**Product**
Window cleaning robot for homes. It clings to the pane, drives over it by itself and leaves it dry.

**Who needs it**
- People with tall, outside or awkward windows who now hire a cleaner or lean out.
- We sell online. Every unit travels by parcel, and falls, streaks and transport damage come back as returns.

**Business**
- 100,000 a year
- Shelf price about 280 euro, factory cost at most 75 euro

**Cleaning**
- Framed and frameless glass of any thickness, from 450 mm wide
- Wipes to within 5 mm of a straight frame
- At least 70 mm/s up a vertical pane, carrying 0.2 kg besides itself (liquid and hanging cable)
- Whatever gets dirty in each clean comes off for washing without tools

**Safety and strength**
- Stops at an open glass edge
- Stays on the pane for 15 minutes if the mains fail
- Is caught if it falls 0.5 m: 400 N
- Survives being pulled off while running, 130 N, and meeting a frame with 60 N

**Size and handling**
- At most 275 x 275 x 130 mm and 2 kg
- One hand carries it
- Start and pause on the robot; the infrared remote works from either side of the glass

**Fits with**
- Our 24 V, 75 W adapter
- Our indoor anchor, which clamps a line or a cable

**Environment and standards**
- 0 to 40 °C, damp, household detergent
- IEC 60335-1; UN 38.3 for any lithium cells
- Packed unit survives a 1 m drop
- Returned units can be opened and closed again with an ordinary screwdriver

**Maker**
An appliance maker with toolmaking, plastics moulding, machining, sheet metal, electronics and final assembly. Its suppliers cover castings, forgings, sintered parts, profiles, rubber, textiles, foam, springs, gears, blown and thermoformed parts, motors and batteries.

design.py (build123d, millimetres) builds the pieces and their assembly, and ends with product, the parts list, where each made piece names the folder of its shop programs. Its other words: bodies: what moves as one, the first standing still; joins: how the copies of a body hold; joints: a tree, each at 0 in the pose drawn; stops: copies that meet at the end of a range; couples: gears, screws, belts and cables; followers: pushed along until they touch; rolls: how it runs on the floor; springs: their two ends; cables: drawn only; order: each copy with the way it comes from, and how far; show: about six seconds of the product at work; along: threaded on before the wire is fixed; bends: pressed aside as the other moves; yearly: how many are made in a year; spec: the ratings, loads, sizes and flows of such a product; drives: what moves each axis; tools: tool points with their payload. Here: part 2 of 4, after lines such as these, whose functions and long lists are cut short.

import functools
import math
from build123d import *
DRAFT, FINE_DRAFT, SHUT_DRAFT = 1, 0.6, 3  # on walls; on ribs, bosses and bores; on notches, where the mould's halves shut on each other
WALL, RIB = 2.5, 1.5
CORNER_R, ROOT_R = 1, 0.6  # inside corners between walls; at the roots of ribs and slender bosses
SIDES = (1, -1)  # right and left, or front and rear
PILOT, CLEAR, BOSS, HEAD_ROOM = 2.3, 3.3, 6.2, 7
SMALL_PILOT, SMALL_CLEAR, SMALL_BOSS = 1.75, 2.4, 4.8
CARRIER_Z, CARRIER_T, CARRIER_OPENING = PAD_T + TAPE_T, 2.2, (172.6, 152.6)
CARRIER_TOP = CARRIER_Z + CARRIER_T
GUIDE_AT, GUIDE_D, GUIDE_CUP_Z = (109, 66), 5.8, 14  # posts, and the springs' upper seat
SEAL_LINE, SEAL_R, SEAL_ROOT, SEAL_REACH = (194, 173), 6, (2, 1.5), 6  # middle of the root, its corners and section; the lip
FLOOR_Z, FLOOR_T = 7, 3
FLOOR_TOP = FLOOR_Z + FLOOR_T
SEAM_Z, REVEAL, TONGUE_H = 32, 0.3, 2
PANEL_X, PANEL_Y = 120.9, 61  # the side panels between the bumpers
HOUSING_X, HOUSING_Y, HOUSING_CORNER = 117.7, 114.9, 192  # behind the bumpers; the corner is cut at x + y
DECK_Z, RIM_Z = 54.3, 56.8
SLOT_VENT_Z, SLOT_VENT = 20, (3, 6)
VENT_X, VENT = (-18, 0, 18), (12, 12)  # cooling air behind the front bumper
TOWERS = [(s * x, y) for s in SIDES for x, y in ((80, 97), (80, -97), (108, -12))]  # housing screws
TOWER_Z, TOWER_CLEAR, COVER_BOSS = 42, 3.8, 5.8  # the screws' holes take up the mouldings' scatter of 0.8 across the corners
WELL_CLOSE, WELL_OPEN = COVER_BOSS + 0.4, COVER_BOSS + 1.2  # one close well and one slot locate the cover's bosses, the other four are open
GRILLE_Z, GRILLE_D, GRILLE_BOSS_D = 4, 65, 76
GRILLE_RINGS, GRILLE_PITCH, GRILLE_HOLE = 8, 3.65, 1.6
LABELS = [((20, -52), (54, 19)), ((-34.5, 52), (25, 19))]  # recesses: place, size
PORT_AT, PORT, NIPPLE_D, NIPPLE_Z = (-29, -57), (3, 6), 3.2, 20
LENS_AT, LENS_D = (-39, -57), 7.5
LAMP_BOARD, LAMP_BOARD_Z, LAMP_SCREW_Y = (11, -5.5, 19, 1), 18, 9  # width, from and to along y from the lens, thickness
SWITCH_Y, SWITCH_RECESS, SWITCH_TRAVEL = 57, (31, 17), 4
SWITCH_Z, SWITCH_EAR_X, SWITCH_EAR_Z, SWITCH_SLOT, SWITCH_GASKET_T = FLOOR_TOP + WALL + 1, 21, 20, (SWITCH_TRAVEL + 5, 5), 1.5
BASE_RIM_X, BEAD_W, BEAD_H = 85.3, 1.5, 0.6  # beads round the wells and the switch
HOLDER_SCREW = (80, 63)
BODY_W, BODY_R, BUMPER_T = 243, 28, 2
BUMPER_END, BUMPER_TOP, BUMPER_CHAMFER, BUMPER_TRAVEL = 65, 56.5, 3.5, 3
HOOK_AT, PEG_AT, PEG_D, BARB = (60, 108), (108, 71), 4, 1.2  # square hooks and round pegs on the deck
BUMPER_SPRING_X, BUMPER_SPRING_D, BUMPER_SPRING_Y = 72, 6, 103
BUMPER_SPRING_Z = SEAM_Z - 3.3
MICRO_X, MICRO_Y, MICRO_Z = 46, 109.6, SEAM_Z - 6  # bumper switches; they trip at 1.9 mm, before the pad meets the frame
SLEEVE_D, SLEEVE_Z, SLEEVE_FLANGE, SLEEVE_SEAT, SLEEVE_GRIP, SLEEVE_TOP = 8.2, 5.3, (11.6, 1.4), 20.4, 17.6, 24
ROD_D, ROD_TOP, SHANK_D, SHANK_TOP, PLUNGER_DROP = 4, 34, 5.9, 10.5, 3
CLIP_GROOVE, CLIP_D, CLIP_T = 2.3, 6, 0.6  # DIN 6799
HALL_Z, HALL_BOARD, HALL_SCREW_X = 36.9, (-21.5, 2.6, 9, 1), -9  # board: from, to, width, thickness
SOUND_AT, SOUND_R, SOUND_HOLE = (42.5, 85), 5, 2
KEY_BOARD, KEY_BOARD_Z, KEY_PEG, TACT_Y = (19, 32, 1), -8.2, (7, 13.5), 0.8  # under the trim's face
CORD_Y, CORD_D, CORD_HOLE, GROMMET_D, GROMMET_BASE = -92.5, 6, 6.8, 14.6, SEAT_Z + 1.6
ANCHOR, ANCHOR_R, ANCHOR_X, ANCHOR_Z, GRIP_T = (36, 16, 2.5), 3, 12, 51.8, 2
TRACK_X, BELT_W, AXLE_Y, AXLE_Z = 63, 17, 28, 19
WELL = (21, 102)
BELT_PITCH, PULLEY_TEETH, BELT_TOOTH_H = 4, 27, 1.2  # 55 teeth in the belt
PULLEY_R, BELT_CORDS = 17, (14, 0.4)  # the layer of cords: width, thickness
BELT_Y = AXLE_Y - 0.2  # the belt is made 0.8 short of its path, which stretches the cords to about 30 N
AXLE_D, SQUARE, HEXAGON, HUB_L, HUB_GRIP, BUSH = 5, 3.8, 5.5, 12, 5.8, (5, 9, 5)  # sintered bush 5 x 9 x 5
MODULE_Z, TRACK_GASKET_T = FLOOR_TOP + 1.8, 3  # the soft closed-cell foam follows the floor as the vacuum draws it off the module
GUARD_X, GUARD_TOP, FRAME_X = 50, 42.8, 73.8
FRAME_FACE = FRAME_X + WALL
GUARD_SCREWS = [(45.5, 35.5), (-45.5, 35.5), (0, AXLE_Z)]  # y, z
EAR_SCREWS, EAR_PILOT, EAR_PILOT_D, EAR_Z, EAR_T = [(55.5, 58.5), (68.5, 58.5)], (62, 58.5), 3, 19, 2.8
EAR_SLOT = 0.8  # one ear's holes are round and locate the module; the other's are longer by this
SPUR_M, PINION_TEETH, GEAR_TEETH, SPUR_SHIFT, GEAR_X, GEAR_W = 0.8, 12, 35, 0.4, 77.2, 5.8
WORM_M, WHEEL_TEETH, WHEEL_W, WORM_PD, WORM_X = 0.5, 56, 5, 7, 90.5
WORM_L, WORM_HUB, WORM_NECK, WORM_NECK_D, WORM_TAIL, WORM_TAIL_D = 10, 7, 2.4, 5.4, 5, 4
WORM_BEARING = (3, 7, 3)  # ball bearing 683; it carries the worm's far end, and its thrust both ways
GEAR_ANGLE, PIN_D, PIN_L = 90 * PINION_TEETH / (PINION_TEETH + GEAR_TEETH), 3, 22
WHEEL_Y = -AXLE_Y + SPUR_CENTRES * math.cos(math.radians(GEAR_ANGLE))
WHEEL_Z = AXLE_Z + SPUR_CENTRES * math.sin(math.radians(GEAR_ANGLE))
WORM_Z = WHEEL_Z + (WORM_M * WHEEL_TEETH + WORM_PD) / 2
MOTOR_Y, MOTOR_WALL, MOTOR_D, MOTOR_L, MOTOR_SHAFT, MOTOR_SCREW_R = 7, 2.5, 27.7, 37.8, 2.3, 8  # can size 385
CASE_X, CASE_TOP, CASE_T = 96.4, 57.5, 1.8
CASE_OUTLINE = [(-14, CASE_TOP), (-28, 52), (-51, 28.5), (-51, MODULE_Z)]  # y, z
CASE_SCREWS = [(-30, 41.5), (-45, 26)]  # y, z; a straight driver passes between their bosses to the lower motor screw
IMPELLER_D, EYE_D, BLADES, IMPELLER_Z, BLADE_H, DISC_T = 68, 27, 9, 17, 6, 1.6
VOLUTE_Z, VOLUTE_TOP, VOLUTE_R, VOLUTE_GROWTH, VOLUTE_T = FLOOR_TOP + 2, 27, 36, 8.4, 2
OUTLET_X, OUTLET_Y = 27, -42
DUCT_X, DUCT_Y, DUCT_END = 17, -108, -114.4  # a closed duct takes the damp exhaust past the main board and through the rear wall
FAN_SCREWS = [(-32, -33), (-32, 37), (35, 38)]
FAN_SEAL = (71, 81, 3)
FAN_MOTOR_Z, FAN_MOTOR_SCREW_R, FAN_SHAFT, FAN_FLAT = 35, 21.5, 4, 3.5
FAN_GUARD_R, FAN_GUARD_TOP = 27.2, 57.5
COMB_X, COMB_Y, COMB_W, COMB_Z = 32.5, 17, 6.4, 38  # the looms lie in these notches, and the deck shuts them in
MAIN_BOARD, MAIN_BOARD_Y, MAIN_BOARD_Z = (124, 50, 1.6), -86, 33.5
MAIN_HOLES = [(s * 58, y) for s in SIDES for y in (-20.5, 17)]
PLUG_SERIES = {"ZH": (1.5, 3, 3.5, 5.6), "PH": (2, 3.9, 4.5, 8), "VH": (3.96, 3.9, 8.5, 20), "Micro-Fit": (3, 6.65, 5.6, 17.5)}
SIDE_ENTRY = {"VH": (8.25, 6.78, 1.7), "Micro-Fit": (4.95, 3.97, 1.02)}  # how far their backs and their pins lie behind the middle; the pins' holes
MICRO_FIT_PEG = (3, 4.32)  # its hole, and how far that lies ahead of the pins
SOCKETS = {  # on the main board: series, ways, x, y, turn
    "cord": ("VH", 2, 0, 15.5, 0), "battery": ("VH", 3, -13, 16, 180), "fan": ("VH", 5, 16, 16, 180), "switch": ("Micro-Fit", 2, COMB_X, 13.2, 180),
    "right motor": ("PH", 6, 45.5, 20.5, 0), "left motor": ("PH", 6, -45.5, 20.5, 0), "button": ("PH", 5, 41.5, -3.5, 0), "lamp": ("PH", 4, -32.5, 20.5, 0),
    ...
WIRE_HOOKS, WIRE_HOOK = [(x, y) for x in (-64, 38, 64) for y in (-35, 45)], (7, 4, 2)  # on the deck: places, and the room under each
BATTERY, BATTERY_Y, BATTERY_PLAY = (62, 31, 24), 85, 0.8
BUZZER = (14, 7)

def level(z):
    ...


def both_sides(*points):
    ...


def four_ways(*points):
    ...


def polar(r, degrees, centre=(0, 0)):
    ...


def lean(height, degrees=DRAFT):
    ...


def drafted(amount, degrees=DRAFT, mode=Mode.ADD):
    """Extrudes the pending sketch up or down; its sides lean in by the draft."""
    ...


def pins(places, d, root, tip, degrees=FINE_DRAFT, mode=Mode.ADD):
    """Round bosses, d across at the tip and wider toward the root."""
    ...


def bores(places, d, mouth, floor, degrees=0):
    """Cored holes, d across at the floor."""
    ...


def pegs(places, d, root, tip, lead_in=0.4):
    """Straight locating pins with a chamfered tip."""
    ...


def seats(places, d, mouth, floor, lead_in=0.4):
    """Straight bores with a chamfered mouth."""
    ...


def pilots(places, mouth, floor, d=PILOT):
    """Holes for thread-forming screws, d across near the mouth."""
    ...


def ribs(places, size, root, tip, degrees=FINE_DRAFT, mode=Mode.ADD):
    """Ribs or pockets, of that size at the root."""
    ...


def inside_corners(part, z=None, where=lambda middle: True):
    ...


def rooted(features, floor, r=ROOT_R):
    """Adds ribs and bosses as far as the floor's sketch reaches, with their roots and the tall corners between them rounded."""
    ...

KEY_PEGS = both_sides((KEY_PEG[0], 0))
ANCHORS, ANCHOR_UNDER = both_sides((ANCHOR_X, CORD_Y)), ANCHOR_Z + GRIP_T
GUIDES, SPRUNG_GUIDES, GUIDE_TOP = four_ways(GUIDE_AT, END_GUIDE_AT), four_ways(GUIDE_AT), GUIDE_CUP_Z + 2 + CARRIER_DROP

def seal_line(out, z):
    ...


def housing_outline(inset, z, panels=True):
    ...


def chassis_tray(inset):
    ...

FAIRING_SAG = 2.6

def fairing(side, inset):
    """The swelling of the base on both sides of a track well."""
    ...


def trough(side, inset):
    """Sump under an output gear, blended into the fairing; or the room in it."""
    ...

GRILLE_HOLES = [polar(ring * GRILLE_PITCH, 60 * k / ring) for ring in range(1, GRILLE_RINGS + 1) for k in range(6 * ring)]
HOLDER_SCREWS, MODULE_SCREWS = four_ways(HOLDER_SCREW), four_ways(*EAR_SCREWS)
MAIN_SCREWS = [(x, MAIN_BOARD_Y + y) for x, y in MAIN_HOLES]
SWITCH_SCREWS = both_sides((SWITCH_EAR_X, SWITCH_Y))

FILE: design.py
MICRO_PITCH, MICRO_HOLE, MICRO_T, MICRO_TAG = 6.5, 2, 5.8, 5.08  # subminiature microswitch 12.8 x 6.5 x 5.8
MICRO_PEGS = four_ways(*[(MICRO_X + s * MICRO_PITCH / 2, MICRO_Y) for s in SIDES])
HOLDER_BOSS_Z, LENS_TOP, LAMP_SCREW = 17, FLOOR_TOP + 1, (LENS_AT[0], LENS_AT[1] + LAMP_SCREW_Y)
OUTLET_W = VOLUTE_R + VOLUTE_GROWTH - OUTLET_X
SLOT_VENTS = four_ways((HOUSING_X - 1, PANEL_Y + 0.6 + SLOT_VENT[0] / 2))


def ear_half(x):
    """Half the thickness of a track guard's ear."""
    return EAR_T / 2 - lean(FRAME_X - abs(x), FINE_DRAFT)


WALL_Y, SPRING_FLOOR = HOUSING_Y - WALL / 2, BUMPER_SPRING_Z - BUMPER_SPRING_D / 2 - 0.1


def wall_notches():
    """Ways through the end walls for the bumpers' springs and switches, the cooling air and the fan's duct. They widen upward."""
    with BuildPart(mode=Mode.PRIVATE) as part:
        for places, width, floor in ((four_ways((BUMPER_SPRING_X, WALL_Y)), BUMPER_SPRING_D + 0.2, SPRING_FLOOR),
                                     (four_ways((MICRO_X, WALL_Y)), 13.4, MICRO_Z),
                                     ([(x, WALL_Y) for x in VENT_X], VENT[0] - 1, SEAM_Z - VENT[1]),
                                     ([(DUCT_X + OUTLET_W / 2, -WALL_Y)], OUTLET_W + 2 * VOLUTE_T + 0.7, VOLUTE_Z)):
            ribs(places, (width, 2 * WALL), floor, SEAM_Z + TONGUE_H + 1, -SHUT_DRAFT)
    return part.part


def make_chassis():
    with BuildPart() as chassis:
        add(chassis_tray(0))
        add(chassis_tray(WALL), mode=Mode.SUBTRACT)
        extrude(housing_outline(WALL - 1, SEAM_Z) - housing_outline(WALL, SEAM_Z), TONGUE_H + REVEAL, dir=(0, 0, 1))

        # underside: grille boss, fairings, beads, gear sumps, side rims and the seal's groove
        with Locations((0, 0, (GRILLE_Z + FLOOR_Z) / 2)):
            Cone(GRILLE_D / 2, GRILLE_BOSS_D / 2, FLOOR_Z - GRILLE_Z)
        with Locations((0, 0, (GRILLE_Z + 2 + FLOOR_TOP) / 2)):
            Cone(GRILLE_D / 2 - 0.8, FAN_SEAL[0] / 2 - 0.3, FLOOR_TOP - GRILLE_Z - 2, mode=Mode.SUBTRACT)
        add([fairing(s, 0) for s in SIDES])
        add([fairing(s, FLOOR_T) for s in SIDES], mode=Mode.SUBTRACT)
        with BuildSketch(level(FLOOR_TOP)):  # lands for the track gaskets
            with Locations(*both_sides((TRACK_X, 0))):
                Rectangle(WELL[0] + 6, WELL[1] + 6)
        extrude(amount=-FLOOR_T - 0.2)
        with BuildPart():
            with BuildSketch(level(FLOOR_Z)):
                with Locations(*both_sides((TRACK_X, 0))):
                    RectangleRounded(*[size + 2 * BEAD_W for size in WELL], 2.5 + BEAD_W)
            drafted(-FAIRING_SAG - 2 * BEAD_H, 2 * DRAFT)
            bead_r = (WELL[1] / 2) ** 2 / (2 * FAIRING_SAG)
            with Locations((0, 0, FLOOR_Z - FAIRING_SAG - BEAD_H + bead_r)):
                Cylinder(bead_r, 4 * TRACK_X, rotation=(0, 90, 0), mode=Mode.INTERSECT)
        with BuildSketch(level(FLOOR_Z)):
            with Locations((0, SWITCH_Y)):
                RectangleRounded(*[size + 2 * BEAD_H + 1 for size in SWITCH_RECESS], 3.5)
        drafted(-BEAD_H, 20)
        ribs(both_sides((BASE_RIM_X - 0.8, 0)), (1.6, 2 * HOLDER_SCREW[1] - 10), FLOOR_Z, CARRIER_Z + 0.5)
        add([trough(s, 0) for s in SIDES])
        add([trough(s, 1.8) for s in SIDES], mode=Mode.SUBTRACT)
        with BuildSketch(level(FLOOR_TOP)):
            with Locations(*both_sides((TRACK_X, 0))):
                RectangleRounded(*WELL, 2.5)
        drafted(-FLOOR_TOP, -DRAFT, Mode.SUBTRACT)
        with BuildSketch(level(FLOOR_Z)):
            for at, size in LABELS:
                with Locations(at):
                    RectangleRounded(*size, 1)
        extrude(amount=0.3, mode=Mode.SUBTRACT)
        groove = SEAL_ROOT[0] / 2 - 0.12  # it squeezes the seal's root by 12%
        extrude(seal_line(groove, FLOOR_Z) - seal_line(-groove, FLOOR_Z), SEAL_ROOT[1], dir=(0, 0, 1), mode=Mode.SUBTRACT)

        # power switch, pressure port, lens and lamp board
        ribs([(0, SWITCH_Y)], [size + 2 * WALL for size in SWITCH_RECESS], FLOOR_TOP, FLOOR_TOP + WALL)
        with BuildSketch(level(FLOOR_Z - BEAD_H)):
            with Locations((0, SWITCH_Y)):
                RectangleRounded(*SWITCH_RECESS, 2.5)
        drafted(FLOOR_T + BEAD_H, FINE_DRAFT, Mode.SUBTRACT)
        with BuildSketch(level(FLOOR_TOP)):
            with Locations((0, SWITCH_Y)):
                Rectangle(*SWITCH_SLOT)
        extrude(amount=WALL, mode=Mode.SUBTRACT)
        ribs([PORT_AT], [size + 3.2 for size in PORT], FLOOR_TOP, FLOOR_TOP + 3)
        pins([PORT_AT], NIPPLE_D, FLOOR_TOP + 3, NIPPLE_Z)
        ribs([PORT_AT], PORT, FLOOR_Z, FLOOR_TOP + 1.2, mode=Mode.SUBTRACT)
        bores([PORT_AT], 1.3, FLOOR_TOP, NIPPLE_Z)
        pins([LENS_AT], LENS_D + 3, FLOOR_TOP, LENS_TOP)
        bores([LENS_AT], LENS_D, LENS_TOP, FLOOR_Z, FINE_DRAFT)
        pins([LAMP_SCREW], SMALL_BOSS, FLOOR_TOP, LAMP_BOARD_Z)
        pilots([LAMP_SCREW], LAMP_BOARD_Z, FLOOR_TOP, SMALL_PILOT)
        ribs([(LAMP_SCREW[0] + s * (LAMP_BOARD[0] + RIB + 0.1) / 2, LAMP_SCREW[1]) for s in SIDES], (RIB, 7), FLOOR_TOP, LAMP_BOARD_Z + 2)

        # floor ribs, battery pocket, and the beds of the bumpers' springs and switches
        ribs(both_sides((102, 29)), (RIB, 58), FLOOR_TOP, FLOOR_TOP + 7)
        ribs([(-24, MAIN_SCREWS[-1][1]), (-24, CORD_Y)], (72, RIB), FLOOR_TOP, FLOOR_TOP + 7)
        ribs(both_sides(*[(PANEL_X - 10, y) for y in (-48, 10, 48)]), (17, RIB), FLOOR_TOP, FLOOR_TOP + 7)
        pocket = [size + 2 * BATTERY_PLAY + 2 * lean(14, FINE_DRAFT) for size in BATTERY[:2]]
        ribs([(0, BATTERY_Y)], [size + 3.3 for size in pocket], FLOOR_TOP, FLOOR_TOP + 14)
        ribs([(0, BATTERY_Y)], pocket, FLOOR_TOP + 14, FLOOR_TOP, mode=Mode.SUBTRACT)
        bed_y, bed_l = (BUMPER_SPRING_Y - 1.6 + WALL_Y - 0.3) / 2, WALL_Y - 0.3 - BUMPER_SPRING_Y + 1.6
        ribs(four_ways(*[(BUMPER_SPRING_X + s * 4.2, bed_y) for s in SIDES]), (1.9, bed_l), FLOOR_TOP, SEAM_Z)
        ribs(four_ways((BUMPER_SPRING_X, BUMPER_SPRING_Y - 0.7)), (8.4, 1.8), FLOOR_TOP, SEAM_Z)
        ribs(four_ways((BUMPER_SPRING_X, bed_y)), (1.6, bed_l), FLOOR_TOP, SPRING_FLOOR)
        ribs([(x, math.copysign(MICRO_Y + 1.3, y)) for x, y in MICRO_PEGS], (2.5, 5.4), FLOOR_TOP, MICRO_Z)
        add(wall_notches(), mode=Mode.SUBTRACT)
        pegs(MICRO_PEGS, MICRO_HOLE + 0.04, MICRO_Z, MICRO_Z + MICRO_T - 0.6)  # the upper housing's wall keeps the switches on these
        with Locations(*[(x, y, SLOT_VENT_Z) for x, y in SLOT_VENTS]):
            Box(2 * WALL, *SLOT_VENT, mode=Mode.SUBTRACT)

        # the cord anchor's posts, webbed to each other and to the rear wall
        pins(ANCHORS, BOSS + 1, FLOOR_TOP, ANCHOR_Z)
        ribs(ANCHORS, (2, 2 * (WALL_Y + CORD_Y)), FLOOR_TOP, MAIN_BOARD_Z - 3)
        ribs([(0, CORD_Y)], (2 * ANCHOR_X, 2), FLOOR_TOP, MAIN_BOARD_Z - 3)
        pilots(ANCHORS, ANCHOR_Z, ANCHOR_Z - 11)
        bores(ANCHORS, 3.4, FLOOR_Z, ANCHOR_Z - 13.5, FINE_DRAFT)

        # bosses
        pins(FAN_SCREWS, BOSS + 2.6, FLOOR_TOP, VOLUTE_Z)  # shoulders under the volute's ears
        ribs(four_ways(EAR_PILOT), (8, EAR_PILOT_D + 0.3), FLOOR_TOP, EAR_Z - EAR_T / 2)
        pegs(four_ways(EAR_PILOT), EAR_PILOT_D, EAR_Z - EAR_T / 2, EAR_Z + EAR_T / 2, 0.6)
        under_ears = [(four_ways(at), EAR_Z - ear_half(at[0])) for at in EAR_SCREWS]
        for places, top in (*under_ears, (FAN_SCREWS, VOLUTE_TOP), (MAIN_SCREWS, MAIN_BOARD_Z), (SWITCH_SCREWS, SWITCH_EAR_Z)):
            pins(places, BOSS - 0.4, FLOOR_TOP, top)
            pilots(places, top, max(FLOOR_TOP - 0.6, top - 21))
        pins(HOLDER_SCREWS, BOSS, FLOOR_TOP, HOLDER_BOSS_Z)
        pilots(HOLDER_SCREWS, FLOOR_Z, HOLDER_BOSS_Z - 1.5)
        pins(TOWERS, HEAD_ROOM + 3.2, FLOOR_TOP, TOWER_Z, DRAFT)
        bores(TOWERS, HEAD_ROOM - 0.4, FLOOR_Z, TOWER_Z - WALL, DRAFT)
        bores(TOWERS, TOWER_CLEAR, TOWER_Z, TOWER_Z - WALL)
        pins(GUIDES, 12.6, FLOOR_TOP, GUIDE_CUP_Z + 2)
        bores(GUIDES, 8.8, FLOOR_Z, GUIDE_CUP_Z, DRAFT)
        bores(GUIDES, GUIDE_D + 0.7, GUIDE_CUP_Z, GUIDE_CUP_Z + 2)
        bores(GRILLE_HOLES, GRILLE_HOLE, GRILLE_Z, GRILLE_Z + 2)
    return chassis.part


DECK_BASE, DECK_UNDER = SEAM_Z + REVEAL, DECK_Z - WALL
BATTERY_TOP, BATTERY_PAD = FLOOR_TOP + BATTERY[2], (46, 20, 6)
PLATEN, PLATEN_Z = (50, 24), BATTERY_TOP + 0.7 * BATTERY_PAD[2]  # a well in the deck presses the pad with its flat floor, and leaves the pack room to swell
BARB_Z, BUMPER_HOOKS = BUMPER_TOP + 0.15, four_ways(HOOK_AT)


@functools.cache
def deck_shell(inset):
    """The upper housing as a solid, or the room in it."""
    parapet = PANEL_X - 112
    with BuildPart(mode=Mode.PRIVATE) as part:
        add(housing_outline(inset, DECK_BASE, False).faces())
        drafted(DECK_Z - inset - DECK_BASE)
        chamfer(part.edges().group_by(Axis.Z)[-1], 2.2 - 0.6 * inset)
        for s in SIDES:
            with BuildPart() as panel:
                ribs([(s * (PANEL_X - parapet / 2), 0)], (parapet - 2 * inset, 2 * (PANEL_Y - inset)), DECK_BASE, RIM_Z - inset, DRAFT)
                chamfer(panel.edges().group_by(Axis.Z)[-1].sort_by(Axis.X)[-1 if s > 0 else 0], BUMPER_CHAMFER - 0.6 * inset)
    return part.part


def hook_windows():
    """Wedges that reach through the deck, and form the undersides of the bumpers' barbs and of the wire hooks."""
    flare = 2 * lean(WALL, SHUT_DRAFT)
    with BuildPart(mode=Mode.PRIVATE) as part:
        ribs(four_ways((HOOK_AT[0], HOOK_AT[1] - PEG_D / 2)), (PEG_D + 0.8, 2 * BARB + 0.8), DECK_UNDER, BARB_Z, SHUT_DRAFT)
        Box(BODY_W, 2 * HOOK_AT[1] - PEG_D, BODY_W, mode=Mode.INTERSECT)
        ribs([(x + 0.1, y) for x, y in WIRE_HOOKS], (WIRE_HOOK[0] + 0.2 + flare, WIRE_HOOK[1] + 0.4 + flare), DECK_UNDER, DECK_Z + WIRE_HOOK[2], SHUT_DRAFT)
    return part.part


def lead_slots():
    """Slots in the corners, open at the top, into which the edge sensors' leads are laid."""
    with BuildPart(mode=Mode.PRIVATE) as part:
        with BuildSketch(level(DECK_BASE)):
            for sx, sy in four_ways((1, 1)):
                with Locations((sx * HOUSING_CORNER / 2, sy * HOUSING_CORNER / 2)):
                    RectangleRounded(33.5, 11.5, 4, rotation=45 * sx * sy)
        drafted(DECK_Z - DECK_BASE, SHUT_DRAFT)
    return part.part


def make_upper_housing():
    close, slotted, well_floor = TOWERS[2], TOWERS[5], TOWER_Z + 2
    with BuildPart() as deck:
        add(deck_shell(0))
        add(deck_shell(WALL), mode=Mode.SUBTRACT)
        ribs([(0, BATTERY_Y)], PLATEN, DECK_UNDER, PLATEN_Z, DRAFT)
        ribs([(0, BATTERY_Y)], [size - 4 for size in PLATEN], DECK_Z, PLATEN_Z + 2, DRAFT, Mode.SUBTRACT)
        fillet(inside_corners(deck.part, where=lambda p: abs(p.X) < PLATEN[0] and abs(p.Y - BATTERY_Y) < PLATEN[1]), CORNER_R)
        fillet(inside_corners(deck.part, DECK_Z, lambda p: abs(p.X) < HOUSING_X - 2 * WALL), CORNER_R)
        pins(TOWERS, BOSS + 4, DECK_UNDER, TOWER_Z, DRAFT)
        fillet(inside_corners(deck.part, DECK_UNDER).filter_by(lambda e: e.is_closed), ROOT_R)
        ribs(four_ways((BUMPER_SPRING_X, HOUSING_Y - 6.6)), (RIB + 0.3, 9.6), DECK_UNDER, SEAM_Z + TONGUE_H + 0.6, 0.5)
        fillet(inside_corners(deck.part, where=lambda p: abs(abs(p.X) - BUMPER_SPRING_X) < RIB), ROOT_R)
        pins([SOUND_AT], BUZZER[0] + 3, DECK_Z, DECK_Z + 3)
        bores([SOUND_AT], BUZZER[0] + 0.2, DECK_Z + 3, DECK_Z)
        fillet(inside_corners(deck.part, DECK_Z).filter_by(lambda e: e.is_closed), ROOT_R)
        extrude(housing_outline(WALL - 1.15, DECK_BASE), TONGUE_H, dir=(0, 0, 1), mode=Mode.SUBTRACT)  # takes the chassis' tongue
        bores([at for at in TOWERS if at not in (close, slotted)], WELL_OPEN, DECK_Z, well_floor, DRAFT)
        bores([close], WELL_CLOSE, DECK_Z, well_floor, DRAFT)
        with BuildSketch(level(well_floor)):
            with Locations(slotted):
                SlotOverall(WELL_OPEN, WELL_CLOSE)
        drafted(DECK_Z - well_floor, -DRAFT, Mode.SUBTRACT)
        bores(TOWERS, TOWER_CLEAR, TOWER_Z, well_floor)
        pegs(four_ways(PEG_AT), PEG_D, DECK_Z, BUMPER_TOP + 0.5, 0.5)
        add(hook_windows(), mode=Mode.SUBTRACT)
        with BuildSketch(level(DECK_Z)):
            with Locations(*BUMPER_HOOKS):
                Rectangle(PEG_D, PEG_D)
        extrude(amount=BARB_Z - DECK_Z)
        ribs(four_ways((HOOK_AT[0], HOOK_AT[1] - BARB / 2)), (PEG_D, PEG_D + BARB), BARB_Z, BARB_Z + BARB, 10)  # the springs push the bumpers under these
        half, length, height = WIRE_HOOK[0] / 2, *WIRE_HOOK[1:]
        with BuildSketch(*[Plane.XZ.shift_origin((x, 0, DECK_Z)).offset(-y) for x, y in WIRE_HOOKS]):
            Polygon((-half - RIB, 0), (-half, 0), (lean(height, SHUT_DRAFT) - half, height), (half - 1, height), (half - 1, 1.1), (half, 1.1),
                    (half, height + 1), (-half - RIB, height + 1), align=None)
        extrude(amount=length / 2, both=True)
        ribs([(SOUND_AT[0], SOUND_AT[1] - BUZZER[0] / 2)], (3, 5), DECK_Z + 3, DECK_Z, mode=Mode.SUBTRACT)  # lets the buzzer's lead out
        with BuildSketch(level(DECK_UNDER)):  # room for the fan's guard and the motors, and the window over the sockets
            Circle(FAN_GUARD_R + 2.8)
            with Locations(*both_sides((87.2, 12))):
                RectangleRounded(30.6, 88, 4)
            with Locations((0, -77)):
                RectangleRounded(112, 48, 4)
        extrude(amount=WALL, both=True, mode=Mode.SUBTRACT)
        add(lead_slots(), mode=Mode.SUBTRACT)
    return deck.part


def make_battery_pad():
    with BuildPart() as pad:
        with BuildSketch():
            RectangleRounded(*BATTERY_PAD[:2], 2)
        extrude(amount=BATTERY_PAD[2])
    return pad.part


SLIDER_Z, LEVER_W, LEVER_Z, SWITCH_BODY, SWITCH_TAGS = FLOOR_Z + 0.2, 4, 6.2, (22, 12, 9), (-4, 4)


def make_switch_gasket():
    with BuildPart() as gasket:
        with BuildSketch():
            RectangleRounded(*SWITCH_BODY[:2], 1)
            RectangleRounded(*SWITCH_SLOT, 0.5, mode=Mode.SUBTRACT)
        extrude(amount=SWITCH_GASKET_T)
    return gasket.part


def lever_end(grip, length):
    """The notched end of the power switch's lever, or the socket that grips it."""
    with BuildPart(mode=Mode.PRIVATE) as part:
        with BuildSketch(level(LEVER_Z)):
            Rectangle(LEVER_W - grip, LEVER_W - grip)
        extrude(amount=length)
        with BuildSketch(level(LEVER_Z + 2)):
            Rectangle(LEVER_W, LEVER_W)
            Rectangle(LEVER_W - 0.7, LEVER_W - 0.7, mode=Mode.SUBTRACT)
        extrude(amount=0.8, mode=Mode.SUBTRACT)
    return part.part


def make_switch_slider():
    length, width = SWITCH_RECESS[0] - SWITCH_TRAVEL - 1, SWITCH_RECESS[1] - 0.8
    with BuildPart() as slider:
        with BuildSketch(level(SLIDER_Z)):
            RectangleRounded(length, width, 2.3)
        extrude(amount=FLOOR_TOP - 0.2 - SLIDER_Z)
        ribs([(0, 0)], (8, width - 2), SLIDER_Z, SLIDER_Z - 2.4, 15)
        ribs([(s * 8.5, y) for s in SIDES for y in (-4, 0, 4)], (6, 1), SLIDER_Z, SLIDER_Z - 0.4, 15)
        ribs([(0, s * 4.6) for s in SIDES], (4, 2.4), FLOOR_TOP, LEVER_Z, DRAFT, Mode.SUBTRACT)
        add(lever_end(0.25, LEVER_W), mode=Mode.SUBTRACT)
    return slider.part


def make_lamp_lens():
    """Window of the status lamp, and of the receiver that hears the remote control through the pane."""
    r, top = LENS_D / 2 - 0.03, LENS_TOP + 1
    with BuildPart() as lens:
        with BuildSketch(Plane.XZ):
            with BuildLine():
                Polyline((r, FLOOR_Z), (r + lean(LENS_TOP - FLOOR_Z, FINE_DRAFT), LENS_TOP), (r + 1, LENS_TOP), (r + 1, top), (r - 1.1, top),
                         (r - 1.2, FLOOR_Z + 0.9), (r - 2.2, FLOOR_Z + 0.3), (0, FLOOR_Z + 0.3), (0, FLOOR_Z - 1.4))
                TangentArc((0, FLOOR_Z - 1.4), (r, FLOOR_Z), tangent=(1, 0))
            make_face()
        revolve(axis=Axis.Z)
    return lens.part


# Track modules. These pieces lie with their z along the axles: x is the robot's y, and y its z

def guard_outline(inset, z, low=FLOOR_Z):
    with BuildSketch(level(z), mode=Mode.PRIVATE) as plan:
        with Locations((0, low)):
            Rectangle(WELL[1] + 4.8 - 2 * inset, GUARD_TOP - inset - low, align=(Align.CENTER, Align.MIN))
        fillet(plan.vertices().group_by(Axis.Y)[-1], 7 - inset)
    return plan.sketch


AXLES = both_sides((AXLE_Y, AXLE_Z))
HUB_IN, HUB_OUT = TRACK_X - HUB_L / 2 - 0.3, TRACK_X + HUB_L / 2 + 0.3  # the bushes' faces
BUSH_SEAT = BUSH[1] - 0.09  # each bush is pressed in on a sizing pin, and lies shut in between its seat's floor and the axle's hexagon


def ear_holes(height):
    """Holes for two screws and a pin in each ear of the guard, round in one and slotted in the other."""
    with BuildSketch(Plane.XZ.offset(-height), mode=Mode.PRIVATE) as plan:
        for (x, y), d in (*[(at, CLEAR) for at in EAR_SCREWS], (EAR_PILOT, EAR_PILOT_D + 0.2)):
            with Locations((-y, x)):
                Circle(d / 2)
            with Locations((y, x)):
                SlotOverall(d + EAR_SLOT, d)
    return plan.sketch


def make_track_guard():
    inner = GUARD_X + WALL
    with BuildPart() as guard:
        add(guard_outline(0, FRAME_X).faces())
        drafted(GUARD_X - FRAME_X, FINE_DRAFT)
        ribs(both_sides((WELL[1] / 2 + 6.5, EAR_Z)), (11, EAR_T), FRAME_X, GUARD_X)
        add(guard_outline(WALL, FRAME_X).faces())
        drafted(inner - FRAME_X, FINE_DRAFT, Mode.SUBTRACT)
        split(bisect_by=Plane.ZX.offset(MODULE_Z))  # the rim on the gasket has no draft, and lies level with the frame's edge
        fillet(inside_corners(guard.part), CORNER_R)
        pins(AXLES, BUSH[1] + 3.6, inner, HUB_IN)
        fillet(inside_corners(guard.part, inner), ROOT_R)
        seats(AXLES, BUSH_SEAT, HUB_IN, HUB_IN - BUSH[2])
        pins(GUARD_SCREWS[:2], BOSS + 2.4, inner, inner + 1.6)  # collars that centre it on the frame's bosses, and so line the bushes up
        seats(GUARD_SCREWS[:2], BOSS - 0.2, inner + 1.6, inner)
        bores(GUARD_SCREWS, CLEAR, GUARD_X, inner)
        extrude(ear_holes(EAR_Z), EAR_T, both=True, mode=Mode.SUBTRACT)
    return guard.part


MOTOR_HOLES = [(WORM_Z, 10.1), *[(WORM_Z + s * MOTOR_SCREW_R, 2.8) for s in SIDES]]
WALL_BACK, CASE_FACE, MOTOR_SEAT = MOTOR_Y - MOTOR_WALL, CASE_X + CASE_T, MOTOR_D - 0.7

BEARING_AT = (WHEEL_Y - WORM_L / 2 - WORM_TAIL - WORM_BEARING[2] / 2, WORM_Z)


@functools.cache
def make_right_track_frame():
    inner = GUARD_X + WALL
    with BuildPart() as frame:
        with BuildSketch(level(FRAME_X)):
            add(guard_outline(0, 0, MODULE_Z))
            Polygon((MOTOR_Y + 1, MODULE_Z), (MOTOR_Y + 1, CASE_TOP), *CASE_OUTLINE, align=None)
        extrude(amount=WALL)
        pins(AXLES, BUSH[1] + 3.6, FRAME_X, HUB_OUT)
        fillet(inside_corners(frame.part, FRAME_X), ROOT_R)
        pins(GUARD_SCREWS, BOSS - 0.4, FRAME_X, inner)
        fillet(inside_corners(frame.part, FRAME_X), ROOT_R / 2)  # the guard's wall stands close by
        pins(CASE_SCREWS, BOSS - 0.4, FRAME_FACE, CASE_X)
        fillet(inside_corners(frame.part, FRAME_FACE), ROOT_R)
        pins([(WHEEL_Y, WHEEL_Z)], PIN_D + 4, FRAME_FACE, GEAR_X - 0.2)
        pins([(WHEEL_Y, WHEEL_Z)], PIN_D + 4, FRAME_X, FRAME_X - 1.3)  # floor of the wheel pin's seat
        back, front = WALL_BACK - lean(WORM_X - FRAME_FACE, FINE_DRAFT), MOTOR_Y + lean(CASE_FACE - FRAME_FACE, FINE_DRAFT) + 0.1
        outer, width, top = *WORM_BEARING[1:], WORM_X + 3
        with BuildPart() as walls:  # gussets under the motor, its wall, and the block for the worm's bearing
            ribs([(MOTOR_Y + 10, z) for z in (14, 23.5)], (21, 1.8), FRAME_FACE, CASE_FACE)
            split(bisect_by=Plane((MOTOR_Y, 0, CASE_X), z_dir=(1, 0, 1.1)), keep=Keep.BOTTOM)
            ribs([((back + front) / 2, (MODULE_Z + CASE_TOP) / 2)], (front - back, CASE_TOP - MODULE_Z), FRAME_FACE, CASE_FACE)
            ribs([BEARING_AT], (width + 3.3, outer + 3.6), FRAME_FACE, top)
        with BuildSketch(level(FRAME_FACE), mode=Mode.PRIVATE) as floor:  # the rounds end short of the gear cover's wall
            with Locations((0, MODULE_Z)):
                Rectangle(WELL[1], CASE_TOP - CASE_T - 0.4 - MODULE_Z, align=(Align.CENTER, Align.MIN))
        rooted(walls.part, floor.sketch)
        with Locations((MOTOR_Y, WORM_Z, WORM_X)):
            Cylinder(MOTOR_SEAT / 2, 1, rotation=(0, 90, 0), align=(Align.CENTER, Align.CENTER, Align.MIN), mode=Mode.SUBTRACT)
        # the worm's bearing lies in a pocket, on a web, between two shoulders that touch its outer ring
        ribs([BEARING_AT], (width + 0.12, outer + 0.1), top, FRAME_FACE, mode=Mode.SUBTRACT)
        ribs([BEARING_AT], (width + 0.7, outer + 0.7), top, top - 0.6, 30, Mode.SUBTRACT)
        ribs([BEARING_AT], (width + 1, 2), FRAME_FACE, WORM_X - outer / 2)
        with BuildSketch(Plane.YZ.offset(BEARING_AT[0])):
            SlotCenterPoint((WORM_Z, top), (WORM_Z, WORM_X), outer - 1.4)
        extrude(amount=width + 1, both=True, mode=Mode.SUBTRACT)
        seats(AXLES, BUSH_SEAT, HUB_OUT, HUB_OUT + BUSH[2])
        bores([(-AXLE_Y, AXLE_Z)], AXLE_D + 0.6, FRAME_X, FRAME_FACE)
        bores([(WHEEL_Y, WHEEL_Z)], PIN_D - 0.035, FRAME_X, GEAR_X)
        pilots(GUARD_SCREWS, inner, inner + 9)
        bores(GUARD_SCREWS, 3, FRAME_FACE, inner + 10.6, FINE_DRAFT)
        pilots(CASE_SCREWS, CASE_X, FRAME_FACE)
        for z, d in MOTOR_HOLES:
            with Locations((MOTOR_Y, z, WORM_X)):
                Cylinder(d / 2, 3 * MOTOR_WALL, rotation=(0, 90, 0), mode=Mode.SUBTRACT)
    return frame.part


def make_left_track_frame():
    with BuildPart() as frame:
        mirror(make_right_track_frame(), Plane.XY)
    return frame.part


def case_outline(inset):
    """The gear cover's plan, open toward the motor wall and the floor."""
    end, low = WALL_BACK - 0.3 + 2 * inset, MODULE_Z - 2 * inset
    with BuildSketch(level(FRAME_FACE), mode=Mode.PRIVATE) as plan:
        Polygon((end, low), (end, CASE_TOP), *CASE_OUTLINE[:-1], (CASE_OUTLINE[-1][0], low), align=None)
        if inset:
            offset(amount=-inset, kind=Kind.INTERSECTION)
        fillet(plan.vertices().filter_by(lambda v: v.X < -10 and v.Y > AXLE_Z), 8 - inset)
    return plan.sketch


@functools.cache
def make_right_gear_cover():
    boss_end, gear_stop = WORM_X + WHEEL_W / 2 + 0.3, GEAR_X + GEAR_W + 0.25
    with BuildPart() as cover:
        add(case_outline(0).faces())
        drafted(CASE_FACE - FRAME_FACE, FINE_DRAFT)
        add(case_outline(CASE_T).faces())
        drafted(CASE_X - FRAME_FACE, FINE_DRAFT, Mode.SUBTRACT)
        pins([(WHEEL_Y, WHEEL_Z)], PIN_D + 3.4, CASE_X, boss_end)
        seats([(WHEEL_Y, WHEEL_Z)], PIN_D + 0.1, boss_end, CASE_X)
        ribs([BEARING_AT], (WORM_BEARING[2] - 1, WORM_BEARING[1] - 2), CASE_X, WORM_X + WORM_BEARING[1] / 2 + 0.05)  # holds the worm's bearing down
        pins([(-AXLE_Y, AXLE_Z)], AXLE_D + 2.8, CASE_X, gear_stop)  # keeps the output gear on its square
        bores([(-AXLE_Y, AXLE_Z)], AXLE_D + 0.4, gear_stop, CASE_X, FINE_DRAFT)
        pins(CASE_SCREWS, BOSS + 2.6, CASE_X, CASE_X - 1.5, 0)  # collars that locate it on the frame's bosses
        seats(CASE_SCREWS, BOSS - 0.2, CASE_X - 1.5, CASE_X)
        bores(CASE_SCREWS, CLEAR, CASE_X, CASE_FACE)
    return cover.part


def make_left_gear_cover():
    with BuildPart() as cover:
        mirror(make_right_gear_cover(), Plane.XY)
    return cover.part


def make_track_gasket():
    with BuildPart() as gasket:
        with BuildSketch():
            RectangleRounded(WELL[0] + 6.2, WELL[1] + 6.2, 2)
            RectangleRounded(*WELL, 2.5, mode=Mode.SUBTRACT)
        extrude(amount=TRACK_GASKET_T)
    return gasket.part


FLANGE_UNDER, PULLEY_FLANGE_T = -BELT_W / 2 - 0.2, 1.2


def make_pulley():
    """Flanged on one side; the two pulleys of a track face opposite ways, and so guide the belt."""
    root = PULLEY_R - BELT_TOOTH_H - 0.1
    with BuildPart() as pulley:
        with BuildSketch(level(FLANGE_UNDER)):
            Circle(PULLEY_R + lean(BELT_W / 2, FINE_DRAFT))
            with PolarLocations(0, PULLEY_TEETH):
                Polygon((root, -0.65), (PULLEY_R + 0.2, -1.2), (PULLEY_R + 0.2, 1.2), (root, 0.65), align=None, mode=Mode.SUBTRACT)
        drafted(BELT_W + 0.2, FINE_DRAFT)
        pins([(0, 0)], 2 * PULLEY_R - 1.6, FLANGE_UNDER, BELT_W / 2, 40, Mode.INTERSECT)  # lead-in for the belt
        pins([(0, 0)], 2 * PULLEY_R + 2, FLANGE_UNDER, FLANGE_UNDER - PULLEY_FLANGE_T, 0)
        for s in SIDES:
            bores([(0, 0)], 2 * root - 4, s * BELT_W, s * WALL / 2, DRAFT)
            pins([(0, 0)], HEXAGON + 5, 0, s * HUB_L / 2)
            fillet(inside_corners(pulley.part, s * WALL / 2), CORNER_R)
            bores([(0, 0)], HEXAGON + 1.1, s * HUB_L / 2, s * HUB_GRIP / 2, 3)
        with BuildSketch():
            RegularPolygon(HEXAGON / 2, 6, major_radius=False)
        extrude(amount=HUB_GRIP / 2, both=True, mode=Mode.SUBTRACT)
    return pulley.part


def belt_teeth():
    """Place and outward direction of each tooth, from the rear of the drive pulley round."""
    radius = PULLEY_TEETH * BELT_PITCH / (2 * math.pi)
    quarter, places = math.pi * radius / 2, []
    for k in range(round((2 * quarter + 2 * AXLE_Y) / BELT_PITCH + 0.4)):
        run = k * BELT_PITCH
        x = min(max(run - quarter, 0), 2 * AXLE_Y)
        angle = 180 - math.degrees((run - x) / radius)
        places += [Location(((x / AXLE_Y - 1) * BELT_Y, 0), s * angle) for s in SIDES[:1 + (k > 0)]]
    return places


def make_belt_cord():
    with BuildPart() as cord:
        with BuildSketch():
            SlotCenterToCenter(2 * BELT_Y, 2 * (PULLEY_R + BELT_CORDS[1]))
            SlotCenterToCenter(2 * BELT_Y, 2 * PULLEY_R, mode=Mode.SUBTRACT)
        extrude(amount=BELT_CORDS[0] / 2, both=True)
    return cord.part


def make_track_belt():
    with BuildPart() as belt:  # it is cured round, and has the shape here in which it runs
        with BuildSketch():
            SlotCenterToCenter(2 * BELT_Y, 2 * AXLE_Z)
            SlotCenterToCenter(2 * BELT_Y, 2 * PULLEY_R, mode=Mode.SUBTRACT)
            with Locations(*belt_teeth()):
                flank = [(PULLEY_R - BELT_TOOTH_H, 0.5), (PULLEY_R - 0.3, 0.9), (PULLEY_R + 0.2, 0.9)]
                Polygon(*[(r, -y) for r, y in flank], *flank[::-1], align=None)
        extrude(amount=BELT_W / 2, both=True)
        add(make_belt_cord(), mode=Mode.SUBTRACT)
    return belt.part


JOURNAL_D, COLLAR, COLLAR_AF = AXLE_D - 0.04, (TRACK_X - HUB_L / 2, TRACK_X + HUB_L / 2), HEXAGON + 0.02
AXLE_START, IDLER_END = HUB_IN - BUSH[2] + 0.5, HUB_OUT + BUSH[2] - 0.5


def axle_profile(end):
    r, corner = JOURNAL_D / 2, HEXAGON / 2 + 0.4
    return [(0, AXLE_START), (r - 0.4, AXLE_START), (r, AXLE_START + 0.4), (r, COLLAR[0]), (HEXAGON / 2 - 0.05, COLLAR[0]), (corner, COLLAR[0] + 0.8),
            (corner, COLLAR[1] - 0.8), (HEXAGON / 2 - 0.05, COLLAR[1]), (r, COLLAR[1]), (r, end - 0.4), (r - 0.4, end), (0, end)]


def axle_blank(end):
    """Two journals, and between them a hexagon that carries the pulley and locates the axle."""
    with BuildPart(mode=Mode.PRIVATE) as axle:
        with BuildSketch(Plane.XZ):
            Polygon(*axle_profile(end), align=None)
        revolve(axis=Axis.Z)
        with BuildSketch():
            RegularPolygon(COLLAR_AF / 2, 6, major_radius=False)
        extrude(amount=end, mode=Mode.INTERSECT)
    return axle.part


def make_idler_axle():
    return axle_blank(IDLER_END)


def make_drive_axle():
    with BuildPart() as axle:
        add(axle_blank(GEAR_X + GEAR_W))
        with BuildSketch(level(GEAR_X)):  # square that carries the output gear
            Circle(AXLE_D)
            Rectangle(SQUARE, SQUARE, mode=Mode.SUBTRACT)
        extrude(amount=GEAR_W, mode=Mode.SUBTRACT)
    return axle.part


def gear_outline(module, teeth, shift, backlash, z):
    """Involute teeth of 20 degrees, the first on the x axis."""
    pressure, pitch_r = math.radians(20), module * teeth / 2
    base, root, tip = pitch_r * math.cos(pressure), pitch_r + module * (shift - 1.25), pitch_r + module * (shift + 0.95)

    def half_angle(r):
        roll = math.acos(min(base / r, 1))
        thick = module * (math.pi / 2 + 2 * shift * math.tan(pressure)) - backlash
        return math.degrees(thick / (2 * pitch_r) + math.tan(pressure) - pressure - math.tan(roll) + roll)

    flank = [max(base, root), (max(base, root) + tip) / 2, tip]
    with BuildSketch(level(z), mode=Mode.PRIVATE) as plan:
        with BuildLine():
            for k in range(teeth):
                at, step = 360 * k / teeth, 360 / teeth
                for s in SIDES:
                    ThreePointArc(*[polar(r, at + s * half_angle(r)) for r in flank])
                    if base > root:
                        Line(polar(root, at + s * half_angle(root)), polar(base, at + s * half_angle(base)))
                Line(polar(tip, at - half_angle(tip)), polar(tip, at + half_angle(tip)))
                Line(polar(root, at + half_angle(root)), polar(root, at + step - half_angle(root)))
        make_face()
    return plan.sketch


def make_output_gear():
    with BuildPart() as gear:
        add(gear_outline(SPUR_M, GEAR_TEETH, -SPUR_SHIFT, 0.03, GEAR_X).faces())
        drafted(GEAR_W, 0.5)  # opposite to the pinion's draft, so the teeth bear over their width
        for mouth, floor in ((GEAR_X, GEAR_X + 1.7), (GEAR_X + GEAR_W, GEAR_X + GEAR_W - 1.7)):
            with BuildSketch(level(mouth)):
                Circle(10.4)
                Circle(4.6, mode=Mode.SUBTRACT)
            drafted(floor - mouth, 3, Mode.SUBTRACT)
        with BuildSketch(level(GEAR_X)):
            Rectangle(SQUARE + 0.05, SQUARE + 0.05)
        drafted(GEAR_W, -0.5, Mode.SUBTRACT)
    return gear.part


WHEEL_IN, WHEEL_OUT = WORM_X - WHEEL_W / 2, WORM_X + WHEEL_W / 2
WHEEL_LEAD, WHEEL_BACKLASH = math.pi * WHEEL_TEETH * WORM_PD, 0.05
WHEEL_TWIST, WHEEL_MESH = 360 * WHEEL_W / WHEEL_LEAD, 180 - 180 / PINION_TEETH  # over its width; from the pinion's first tooth to the one in the worm


def make_worm_wheel():
    """Worm wheel and pinion in one. The wheel's teeth are right-handed helices at the worm's lead angle, 4.1 degrees."""
    with BuildPart() as wheel:
        teeth = Rot(0, 0, WHEEL_MESH - WHEEL_TWIST / 2) * gear_outline(WORM_M, WHEEL_TEETH, 0, WHEEL_BACKLASH, WHEEL_IN)
        add(Solid.extrude_linear_with_rotation(teeth.face(), (0, 0, WHEEL_IN), (0, 0, WHEEL_W), WHEEL_TWIST))
        add(gear_outline(SPUR_M, PINION_TEETH, SPUR_SHIFT, -0.06, WHEEL_IN).faces())
        drafted(GEAR_X - WHEEL_IN, 0.5)
        with BuildSketch(level(WHEEL_OUT)):
            Circle(WORM_M * WHEEL_TEETH / 2 - 2.6)
            Circle(3.4, mode=Mode.SUBTRACT)
        drafted(2.2 - WHEEL_W, 3, Mode.SUBTRACT)
        seats([(0, 0)], PIN_D + 0.15, GEAR_X, WHEEL_OUT, 0.3)
    return wheel.part


WORM_LEAD, WORM_OD, WORM_ROOT, WORM_TIP = math.pi * WORM_M, WORM_PD + 2 * WORM_M, WORM_PD - 2.5 * WORM_M, 0.33
WORM_BORE, WORM_DRILL, WORM_REAMED, WORM_DRILLED = MOTOR_SHAFT, 2.1, 12.5, 13.5
WORM_SHOULDER, WORM_JOURNAL = -WORM_HUB - WORM_L - WORM_TAIL, WORM_BEARING[0] + 0.005  # k5
WORM_END = WORM_SHOULDER - WORM_BEARING[2] - 0.4
SET_SCREW, SET_SCREW_AT, MOTOR_FLAT = (2, 3), 2.3, 0.85  # ISO 4026 M2 x 3, on the flat of the motor's shaft


def make_worm():
    """Single start, right hand. The hub's end lies on z = 0 and the thread toward -z."""
    middle, flare = -WORM_HUB - WORM_L / 2, lean((WORM_OD - WORM_ROOT) / 2 + 0.2, 20)
    with BuildPart() as worm:
        with BuildSketch(Plane.XZ):
            Polygon((WORM_BORE / 2, 0), (WORM_OD / 2 - 0.3, 0), (WORM_OD / 2, -0.3), (WORM_OD / 2, WORM_NECK - WORM_HUB),
                    (WORM_NECK_D / 2, WORM_NECK - WORM_HUB), (WORM_NECK_D / 2, -WORM_HUB), (WORM_OD / 2, -WORM_HUB),
                    (WORM_OD / 2, WORM_SHOULDER + WORM_TAIL), (WORM_TAIL_D / 2, WORM_SHOULDER + WORM_TAIL), (WORM_TAIL_D / 2, WORM_SHOULDER),
                    (WORM_JOURNAL / 2, WORM_SHOULDER), (WORM_JOURNAL / 2, WORM_END + 0.3), (WORM_JOURNAL / 2 - 0.3, WORM_END), (0, WORM_END),
                    (0, -WORM_DRILLED - lean(WORM_DRILL / 2, 31)), (WORM_DRILL / 2, -WORM_DRILLED),
                    (WORM_DRILL / 2, -WORM_REAMED), (WORM_BORE / 2, -WORM_REAMED), align=None)
        revolve(axis=Axis.Z)
        with BuildPart(mode=Mode.PRIVATE) as groove:
            with BuildSketch(Plane.XZ):
                Polygon((WORM_ROOT / 2, -WORM_TIP / 2), (WORM_OD / 2 + 0.2, -WORM_TIP / 2 - flare), (WORM_OD / 2 + 0.2, WORM_TIP / 2 + flare),
                        (WORM_ROOT / 2, WORM_TIP / 2), align=None)
            with BuildLine():
                Helix(WORM_LEAD, WORM_LEAD, WORM_PD / 2)
            sweep(is_frenet=True)
        for turn in range(-4, 4):
            add(Pos(0, 0, middle + turn * WORM_LEAD) * groove.part, mode=Mode.SUBTRACT)
        with Locations((0, 0, -SET_SCREW_AT)):
            Cylinder(SET_SCREW[0] / 2, WORM_OD, rotation=(0, -90, 0), align=(Align.CENTER, Align.CENTER, Align.MIN), mode=Mode.SUBTRACT)
    return worm.part


# Fan

def volute_outline(out, z, outlet=0):
    """A spiral of two half circles, growing clockwise to the outlet, and the duct behind it."""
    step = VOLUTE_GROWTH / 4
    with BuildSketch(level(z), mode=Mode.PRIVATE) as plan:
        with BuildLine():
            low, high = VOLUTE_R + step + out, VOLUTE_R + 3 * step + out
            CenterArc((step, 0), high, 0, 180)
            tongue = math.degrees(math.acos((OUTLET_X - out + step) / low))
            CenterArc((-step, 0), low, 180, 180 - tongue)
            duct = [(OUTLET_X, OUTLET_Y), (DUCT_X, DUCT_Y), (DUCT_X, DUCT_END - outlet)]
            Polyline(polar(low, -tongue, (-step, 0)), *[(x - out, y) for x, y in duct], *[(x + OUTLET_W + out, y) for x, y in duct[::-1]], (step + high, 0))
        make_face()
    return plan.sketch


LIP_TOP = VOLUTE_Z + VOLUTE_T + 2


def make_fan_volute():
    """Its ears are centred by the fan's bosses and rest on their shoulders; the lid clamps it down."""
    floor = VOLUTE_Z + VOLUTE_T
    with BuildPart() as volute:
        with BuildSketch(level(VOLUTE_Z)):
            add(volute_outline(VOLUTE_T + 0.2, 0))
            Circle(FAN_SEAL[1] / 2)
            for x, y in FAN_SCREWS:
                SlotCenterPoint((0.9 * x, 0.9 * y), (x, y), BOSS + 3.6)
        extrude(amount=VOLUTE_T)
        seats(FAN_SCREWS, BOSS + 0.15, VOLUTE_Z, floor)
        add(volute_outline(VOLUTE_T + 0.2, floor).faces())
        drafted(VOLUTE_TOP - floor, FINE_DRAFT)
        with BuildPart(mode=Mode.SUBTRACT) as passage:
            add(volute_outline(0, VOLUTE_TOP, 2).faces())
            drafted(floor - VOLUTE_TOP, FINE_DRAFT)
            fillet(passage.edges().group_by(Axis.Z)[0].filter_by(lambda e: (e @ 0.5).Y > DUCT_END - 1), CORNER_R)
        pins([(0, 0)], EYE_D - 1.2, floor, LIP_TOP)  # lip that reaches into the impeller's eye
        fillet(inside_corners(volute.part, floor, lambda p: math.hypot(p.X, p.Y) < EYE_D), ROOT_R)
        bores([(0, 0)], EYE_D - 3.6, VOLUTE_Z, LIP_TOP, 3)
    return volute.part


FAN_MOTOR_SCREWS, FAN_TUBE_D, FAN_FLANGE_T = [polar(FAN_MOTOR_SCREW_R, a) for a in (90, 210, 330)], 13, 2.5
LID_TOP = VOLUTE_TOP + VOLUTE_T


def make_fan_lid():
    with BuildPart() as lid:
        with BuildSketch(level(LID_TOP)) as plate:
            add(volute_outline(VOLUTE_T + 0.1, 0))
            for x, y in FAN_SCREWS:
                SlotCenterPoint((0.9 * x, 0.9 * y), (x, y), 8.4)
        extrude(amount=-VOLUTE_T, dir=(0, 0, 1))
        extrude(volute_outline(-0.15, VOLUTE_TOP) - volute_outline(-1.3, VOLUTE_TOP, 2), 1.5, dir=(0, 0, -1))  # spigot
        ribs([(DUCT_X + OUTLET_W / 2, DUCT_END + 1)], (OUTLET_W + 2 * VOLUTE_T, 2), LID_TOP, DECK_BASE)  # shuts the wall's notch, under the upper housing
        with BuildPart(mode=Mode.PRIVATE) as top:  # guard round the motor's bell, combs for the looms, and the motor's ribbed seat
            pins([(0, 0)], 2 * FAN_GUARD_R + 2.6, LID_TOP, FAN_GUARD_TOP, 0.5)
            ribs(four_ways((COMB_X - 3.5, COMB_Y)), (18, 1.8), LID_TOP, DECK_UNDER - 0.2, 0.5)
            bores([(0, 0)], 2 * FAN_GUARD_R - 1, FAN_GUARD_TOP, LID_TOP, DRAFT)
            pins(FAN_MOTOR_SCREWS, BOSS, LID_TOP, FAN_MOTOR_Z)
            pins([(0, 0)], FAN_TUBE_D + 3.2, LID_TOP, LID_TOP + 4)
            with BuildSketch(level(LID_TOP)):
                with PolarLocations(FAN_TUBE_D / 2, 6, 30):
                    Rectangle(FAN_GUARD_R + 0.5 - FAN_TUBE_D / 2, 1.3, align=(Align.MIN, Align.CENTER))
            drafted(3, FINE_DRAFT)
        rooted(top.part, plate.sketch, 0.8)
        ribs(four_ways((COMB_X, COMB_Y)), (COMB_W, 4), DECK_UNDER, COMB_Z, mode=Mode.SUBTRACT)
        ribs([(0, s * FAN_GUARD_R) for s in SIDES], (9.6, 6), FAN_GUARD_TOP, COMB_Z, mode=Mode.SUBTRACT)  # for the motor's lead and its cooling air
        bores([(0, 0)], FAN_TUBE_D + 0.1, LID_TOP + 4, VOLUTE_TOP, DRAFT)
        pilots(FAN_MOTOR_SCREWS, FAN_MOTOR_Z, VOLUTE_TOP)
        bores(FAN_SCREWS, CLEAR, VOLUTE_TOP, LID_TOP)
    return lid.part


def make_fan_seal():
    with BuildPart() as seal:
        with BuildSketch():
            Circle(FAN_SEAL[1] / 2)
            Circle(FAN_SEAL[0] / 2, mode=Mode.SUBTRACT)
        extrude(amount=FAN_SEAL[2])
    return seal.part


DISC_Z, FAN_HUB = IMPELLER_Z + BLADE_H, (18, 26)


def blade_plan(thick, z):
    """Backward-curved blades, for turning clockwise."""
    with BuildSketch(level(z), mode=Mode.PRIVATE) as plan:
        for k in range(BLADES):
            at = 360 * k / BLADES
            SlotArc(Edge.make_three_point_arc(polar(EYE_D / 2 + 1.4, at), polar(24, at + 36), polar(IMPELLER_D / 2 - 1.5, at + 62)), thick)
    return plan.sketch


def make_impeller():
    with BuildPart() as impeller:
        pins([(0, 0)], IMPELLER_D, DISC_Z, DISC_Z + DISC_T, 0)
        add(blade_plan(1.3, DISC_Z).faces())
        drafted(-BLADE_H - 0.4)
        pins([(0, 0)], FAN_SHAFT + 3.6, DISC_Z, FAN_HUB[0], 8)
        pins([(0, 0)], FAN_SHAFT + 4.6, DISC_Z, FAN_HUB[1])
        with BuildSketch(level(FAN_HUB[0])):
            Circle(FAN_SHAFT / 2 - 0.022)
            with Locations((FAN_FLAT, 0)):
                Rectangle(FAN_SHAFT, FAN_SHAFT, mode=Mode.SUBTRACT)
        extrude(amount=FAN_HUB[1] - FAN_HUB[0], mode=Mode.SUBTRACT)
    return impeller.part


def make_impeller_shroud():
    with BuildPart() as shroud:
        pins([(0, 0)], IMPELLER_D, IMPELLER_Z, IMPELLER_Z - 1.4, 0)
        pins([(0, 0)], EYE_D + 2.6, IMPELLER_Z - 1.4, IMPELLER_Z - 2.3, 0)
        bores([(0, 0)], EYE_D, IMPELLER_Z, IMPELLER_Z - 2.3)
        extrude(blade_plan(1.2, IMPELLER_Z), 0.4, dir=(0, 0, -1), mode=Mode.SUBTRACT)  # the blades are welded into these
    return shroud.part


# Circuit boards, bare

def make_main_board():
    with BuildPart() as board:
        with BuildSketch():
            RectangleRounded(*MAIN_BOARD[:2], 2)
            with Locations(*MAIN_HOLES):
                Circle(1.6, mode=Mode.SUBTRACT)
            with Locations(*both_sides((ANCHOR_X, CORD_Y - MAIN_BOARD_Y))):  # the cord anchor's posts pass here
                Circle(4.4, mode=Mode.SUBTRACT)
        extrude(amount=MAIN_BOARD[2])
        for series, ways, x, y, turn in SOCKETS.values():
            if series in SIDE_ENTRY:
                _, behind, hole = SIDE_ENTRY[series]
                row = polar(behind, turn + 90, (x, y))
                bores([(row[0] + PLUG_SERIES[series][0] * (k - (ways - 1) / 2), row[1]) for k in range(ways)], hole, 0, MAIN_BOARD[2])
                if series == "Micro-Fit":
                    bores([polar(MICRO_FIT_PEG[1], turn - 90, row)], MICRO_FIT_PEG[0], 0, MAIN_BOARD[2])
    return board.part


def make_button_board():
    with BuildPart() as board:
        with BuildSketch():
            RectangleRounded(*KEY_BOARD[:2], 1)
            with Locations(*KEY_PEGS):
                Circle(1, mode=Mode.SUBTRACT)
        extrude(amount=KEY_BOARD[2])
    return board.part


def make_lamp_board():
    width, start, end, thickness = LAMP_BOARD
    with BuildPart() as board:
        with BuildSketch():
            with Locations((0, (start + end) / 2)):
                RectangleRounded(width, end - start, 1)
            with Locations((0, LAMP_SCREW_Y)):
                Circle(SMALL_CLEAR / 2, mode=Mode.SUBTRACT)
        extrude(amount=thickness)
    return board.part


def make_edge_sensor_board():
    with BuildPart() as board:
        with BuildSketch():
            with Locations(((HALL_BOARD[0] + HALL_BOARD[1]) / 2, 0)):
                RectangleRounded(HALL_BOARD[1] - HALL_BOARD[0], HALL_BOARD[2], 1)
            with Locations((HALL_SCREW_X, 0)):
                Circle(SMALL_CLEAR / 2, mode=Mode.SUBTRACT)
        extrude(amount=HALL_BOARD[3])
    return board.part


# Bought parts

def make_screw(d, length, head_d, head_h, point):
    """Pan head with a cross recess."""
    with BuildPart() as screw:
        with BuildSketch(Plane.XZ):
            Polygon((0, -length), (d / 2 - min(0.4 * d, point), -length), (d / 2, point - length), (d / 2, 0), (head_d / 2, 0), (head_d / 2, 0.55 * head_h),
                    (0.32 * head_d, head_h), (0, head_h), align=None)
        revolve(axis=Axis.Z)
        with Locations((0, 0, head_h)):
            Box(0.55 * head_d, 0.13 * head_d, 1.2 * head_h, mode=Mode.SUBTRACT)
            Box(0.13 * head_d, 0.55 * head_d, 1.2 * head_h, mode=Mode.SUBTRACT)
    return screw.part


def make_set_screw(d, length):
    with BuildPart() as screw:
        pins([(0, 0)], d, 0, -length, 0)
        chamfer(screw.edges().group_by(Axis.Z)[0], 0.12 * d)
        with BuildSketch():
            RegularPolygon(0.225 * d, 6, major_radius=False)
        extrude(amount=-0.4 * d, mode=Mode.SUBTRACT)
    return screw.part


def make_ring(bore, outside, length):
    """A washer, bush or bearing; a coil spring at its fitted length."""
    with BuildPart() as ring:
        pins([(0, 0)], outside, 0, length, 0)
        bores([(0, 0)], bore, 0, length)
    return ring.part


def make_bush():
    with BuildPart() as bush:
        add(make_ring(*BUSH))
        chamfer(bush.edges().filter_by(GeomType.CIRCLE), 0.3)
    return bush.part


def make_dowel(d, length):
    with BuildPart(mode=Mode.PRIVATE) as dowel:
        pins([(0, 0)], d, 0, length, 0)
        chamfer(dowel.edges().filter_by(GeomType.CIRCLE), 0.1 * d)
    return dowel.part


def make_e_clip():
    with BuildPart() as clip:
        with BuildSketch():
            Circle(CLIP_D / 2)
            Circle(CLIP_GROOVE / 2, mode=Mode.SUBTRACT)
            Rectangle(CLIP_D, 1.94, align=(Align.MIN, Align.CENTER), mode=Mode.SUBTRACT)
        extrude(amount=CLIP_T)
    return clip.part


# Springs: wire, outside diameter, active coils, free length, fitted length
PLUNGER_SPRING = (0.35, 5.6, 7, 17.5, SLEEVE_SEAT - SHANK_TOP)
BUMPER_SPRING = (0.5, BUMPER_SPRING_D, 9, 22, BODY_W / 2 - BUMPER_T - lean(BUMPER_SPRING_Z + 2 - FLOOR_Z) - BUMPER_SPRING_Y)
CARRIER_SPRING = (0.5, 8, 4, 14, GUIDE_CUP_Z - CARRIER_TOP)


def make_spring(wire, outer, _coils, _free, fitted):
    return make_ring(outer - 2 * wire, outer, fitted)


def make_plunger_spring():
    return make_spring(*PLUNGER_SPRING)


def make_bumper_spring():
    return make_spring(*BUMPER_SPRING)


def make_carrier_spring():
    return make_spring(*CARRIER_SPRING)


MOTOR_OUT, ENCODER_Z, ENCODER_PLUG = 16, -MOTOR_L - 1.8, (-10, 5.5)


def make_track_motor():
    with BuildPart() as motor:
        pins([(0, 0)], MOTOR_D, 0, -MOTOR_L, 0)
        fillet(motor.edges().filter_by(GeomType.CIRCLE), 1)
        pins([(0, 0)], 10, 0, 2, 0)
        pins([(0, 0)], 10, -MOTOR_L, ENCODER_Z, 0)
        bores([(0, 0)], MOTOR_SHAFT + 0.06, 2, ENCODER_Z)
        bores(both_sides((MOTOR_SCREW_R, 0)), 2.5, 0, -3.5)
    return motor.part


def make_track_motor_encoder():
    with BuildPart() as encoder:
        pins([(0, 0)], MOTOR_D - 1, ENCODER_Z, ENCODER_Z - 1.2, 0)
        bores([(0, 0)], MOTOR_SHAFT + 1, ENCODER_Z, ENCODER_Z - 1.2)
        with Locations((ENCODER_PLUG[0], 0, ENCODER_Z - 1.2)):
            Box(4, 12, ENCODER_PLUG[1], align=(Align.CENTER, Align.CENTER, Align.MAX))
        with Locations(*[Location((*polar(8, a), ENCODER_Z - 1.2), (0, 0, a)) for a in (45, -45)]):
            Box(1.5, 4, 4, align=(Align.CENTER, Align.CENTER, Align.MAX))  # Hall switches
    return encoder.part
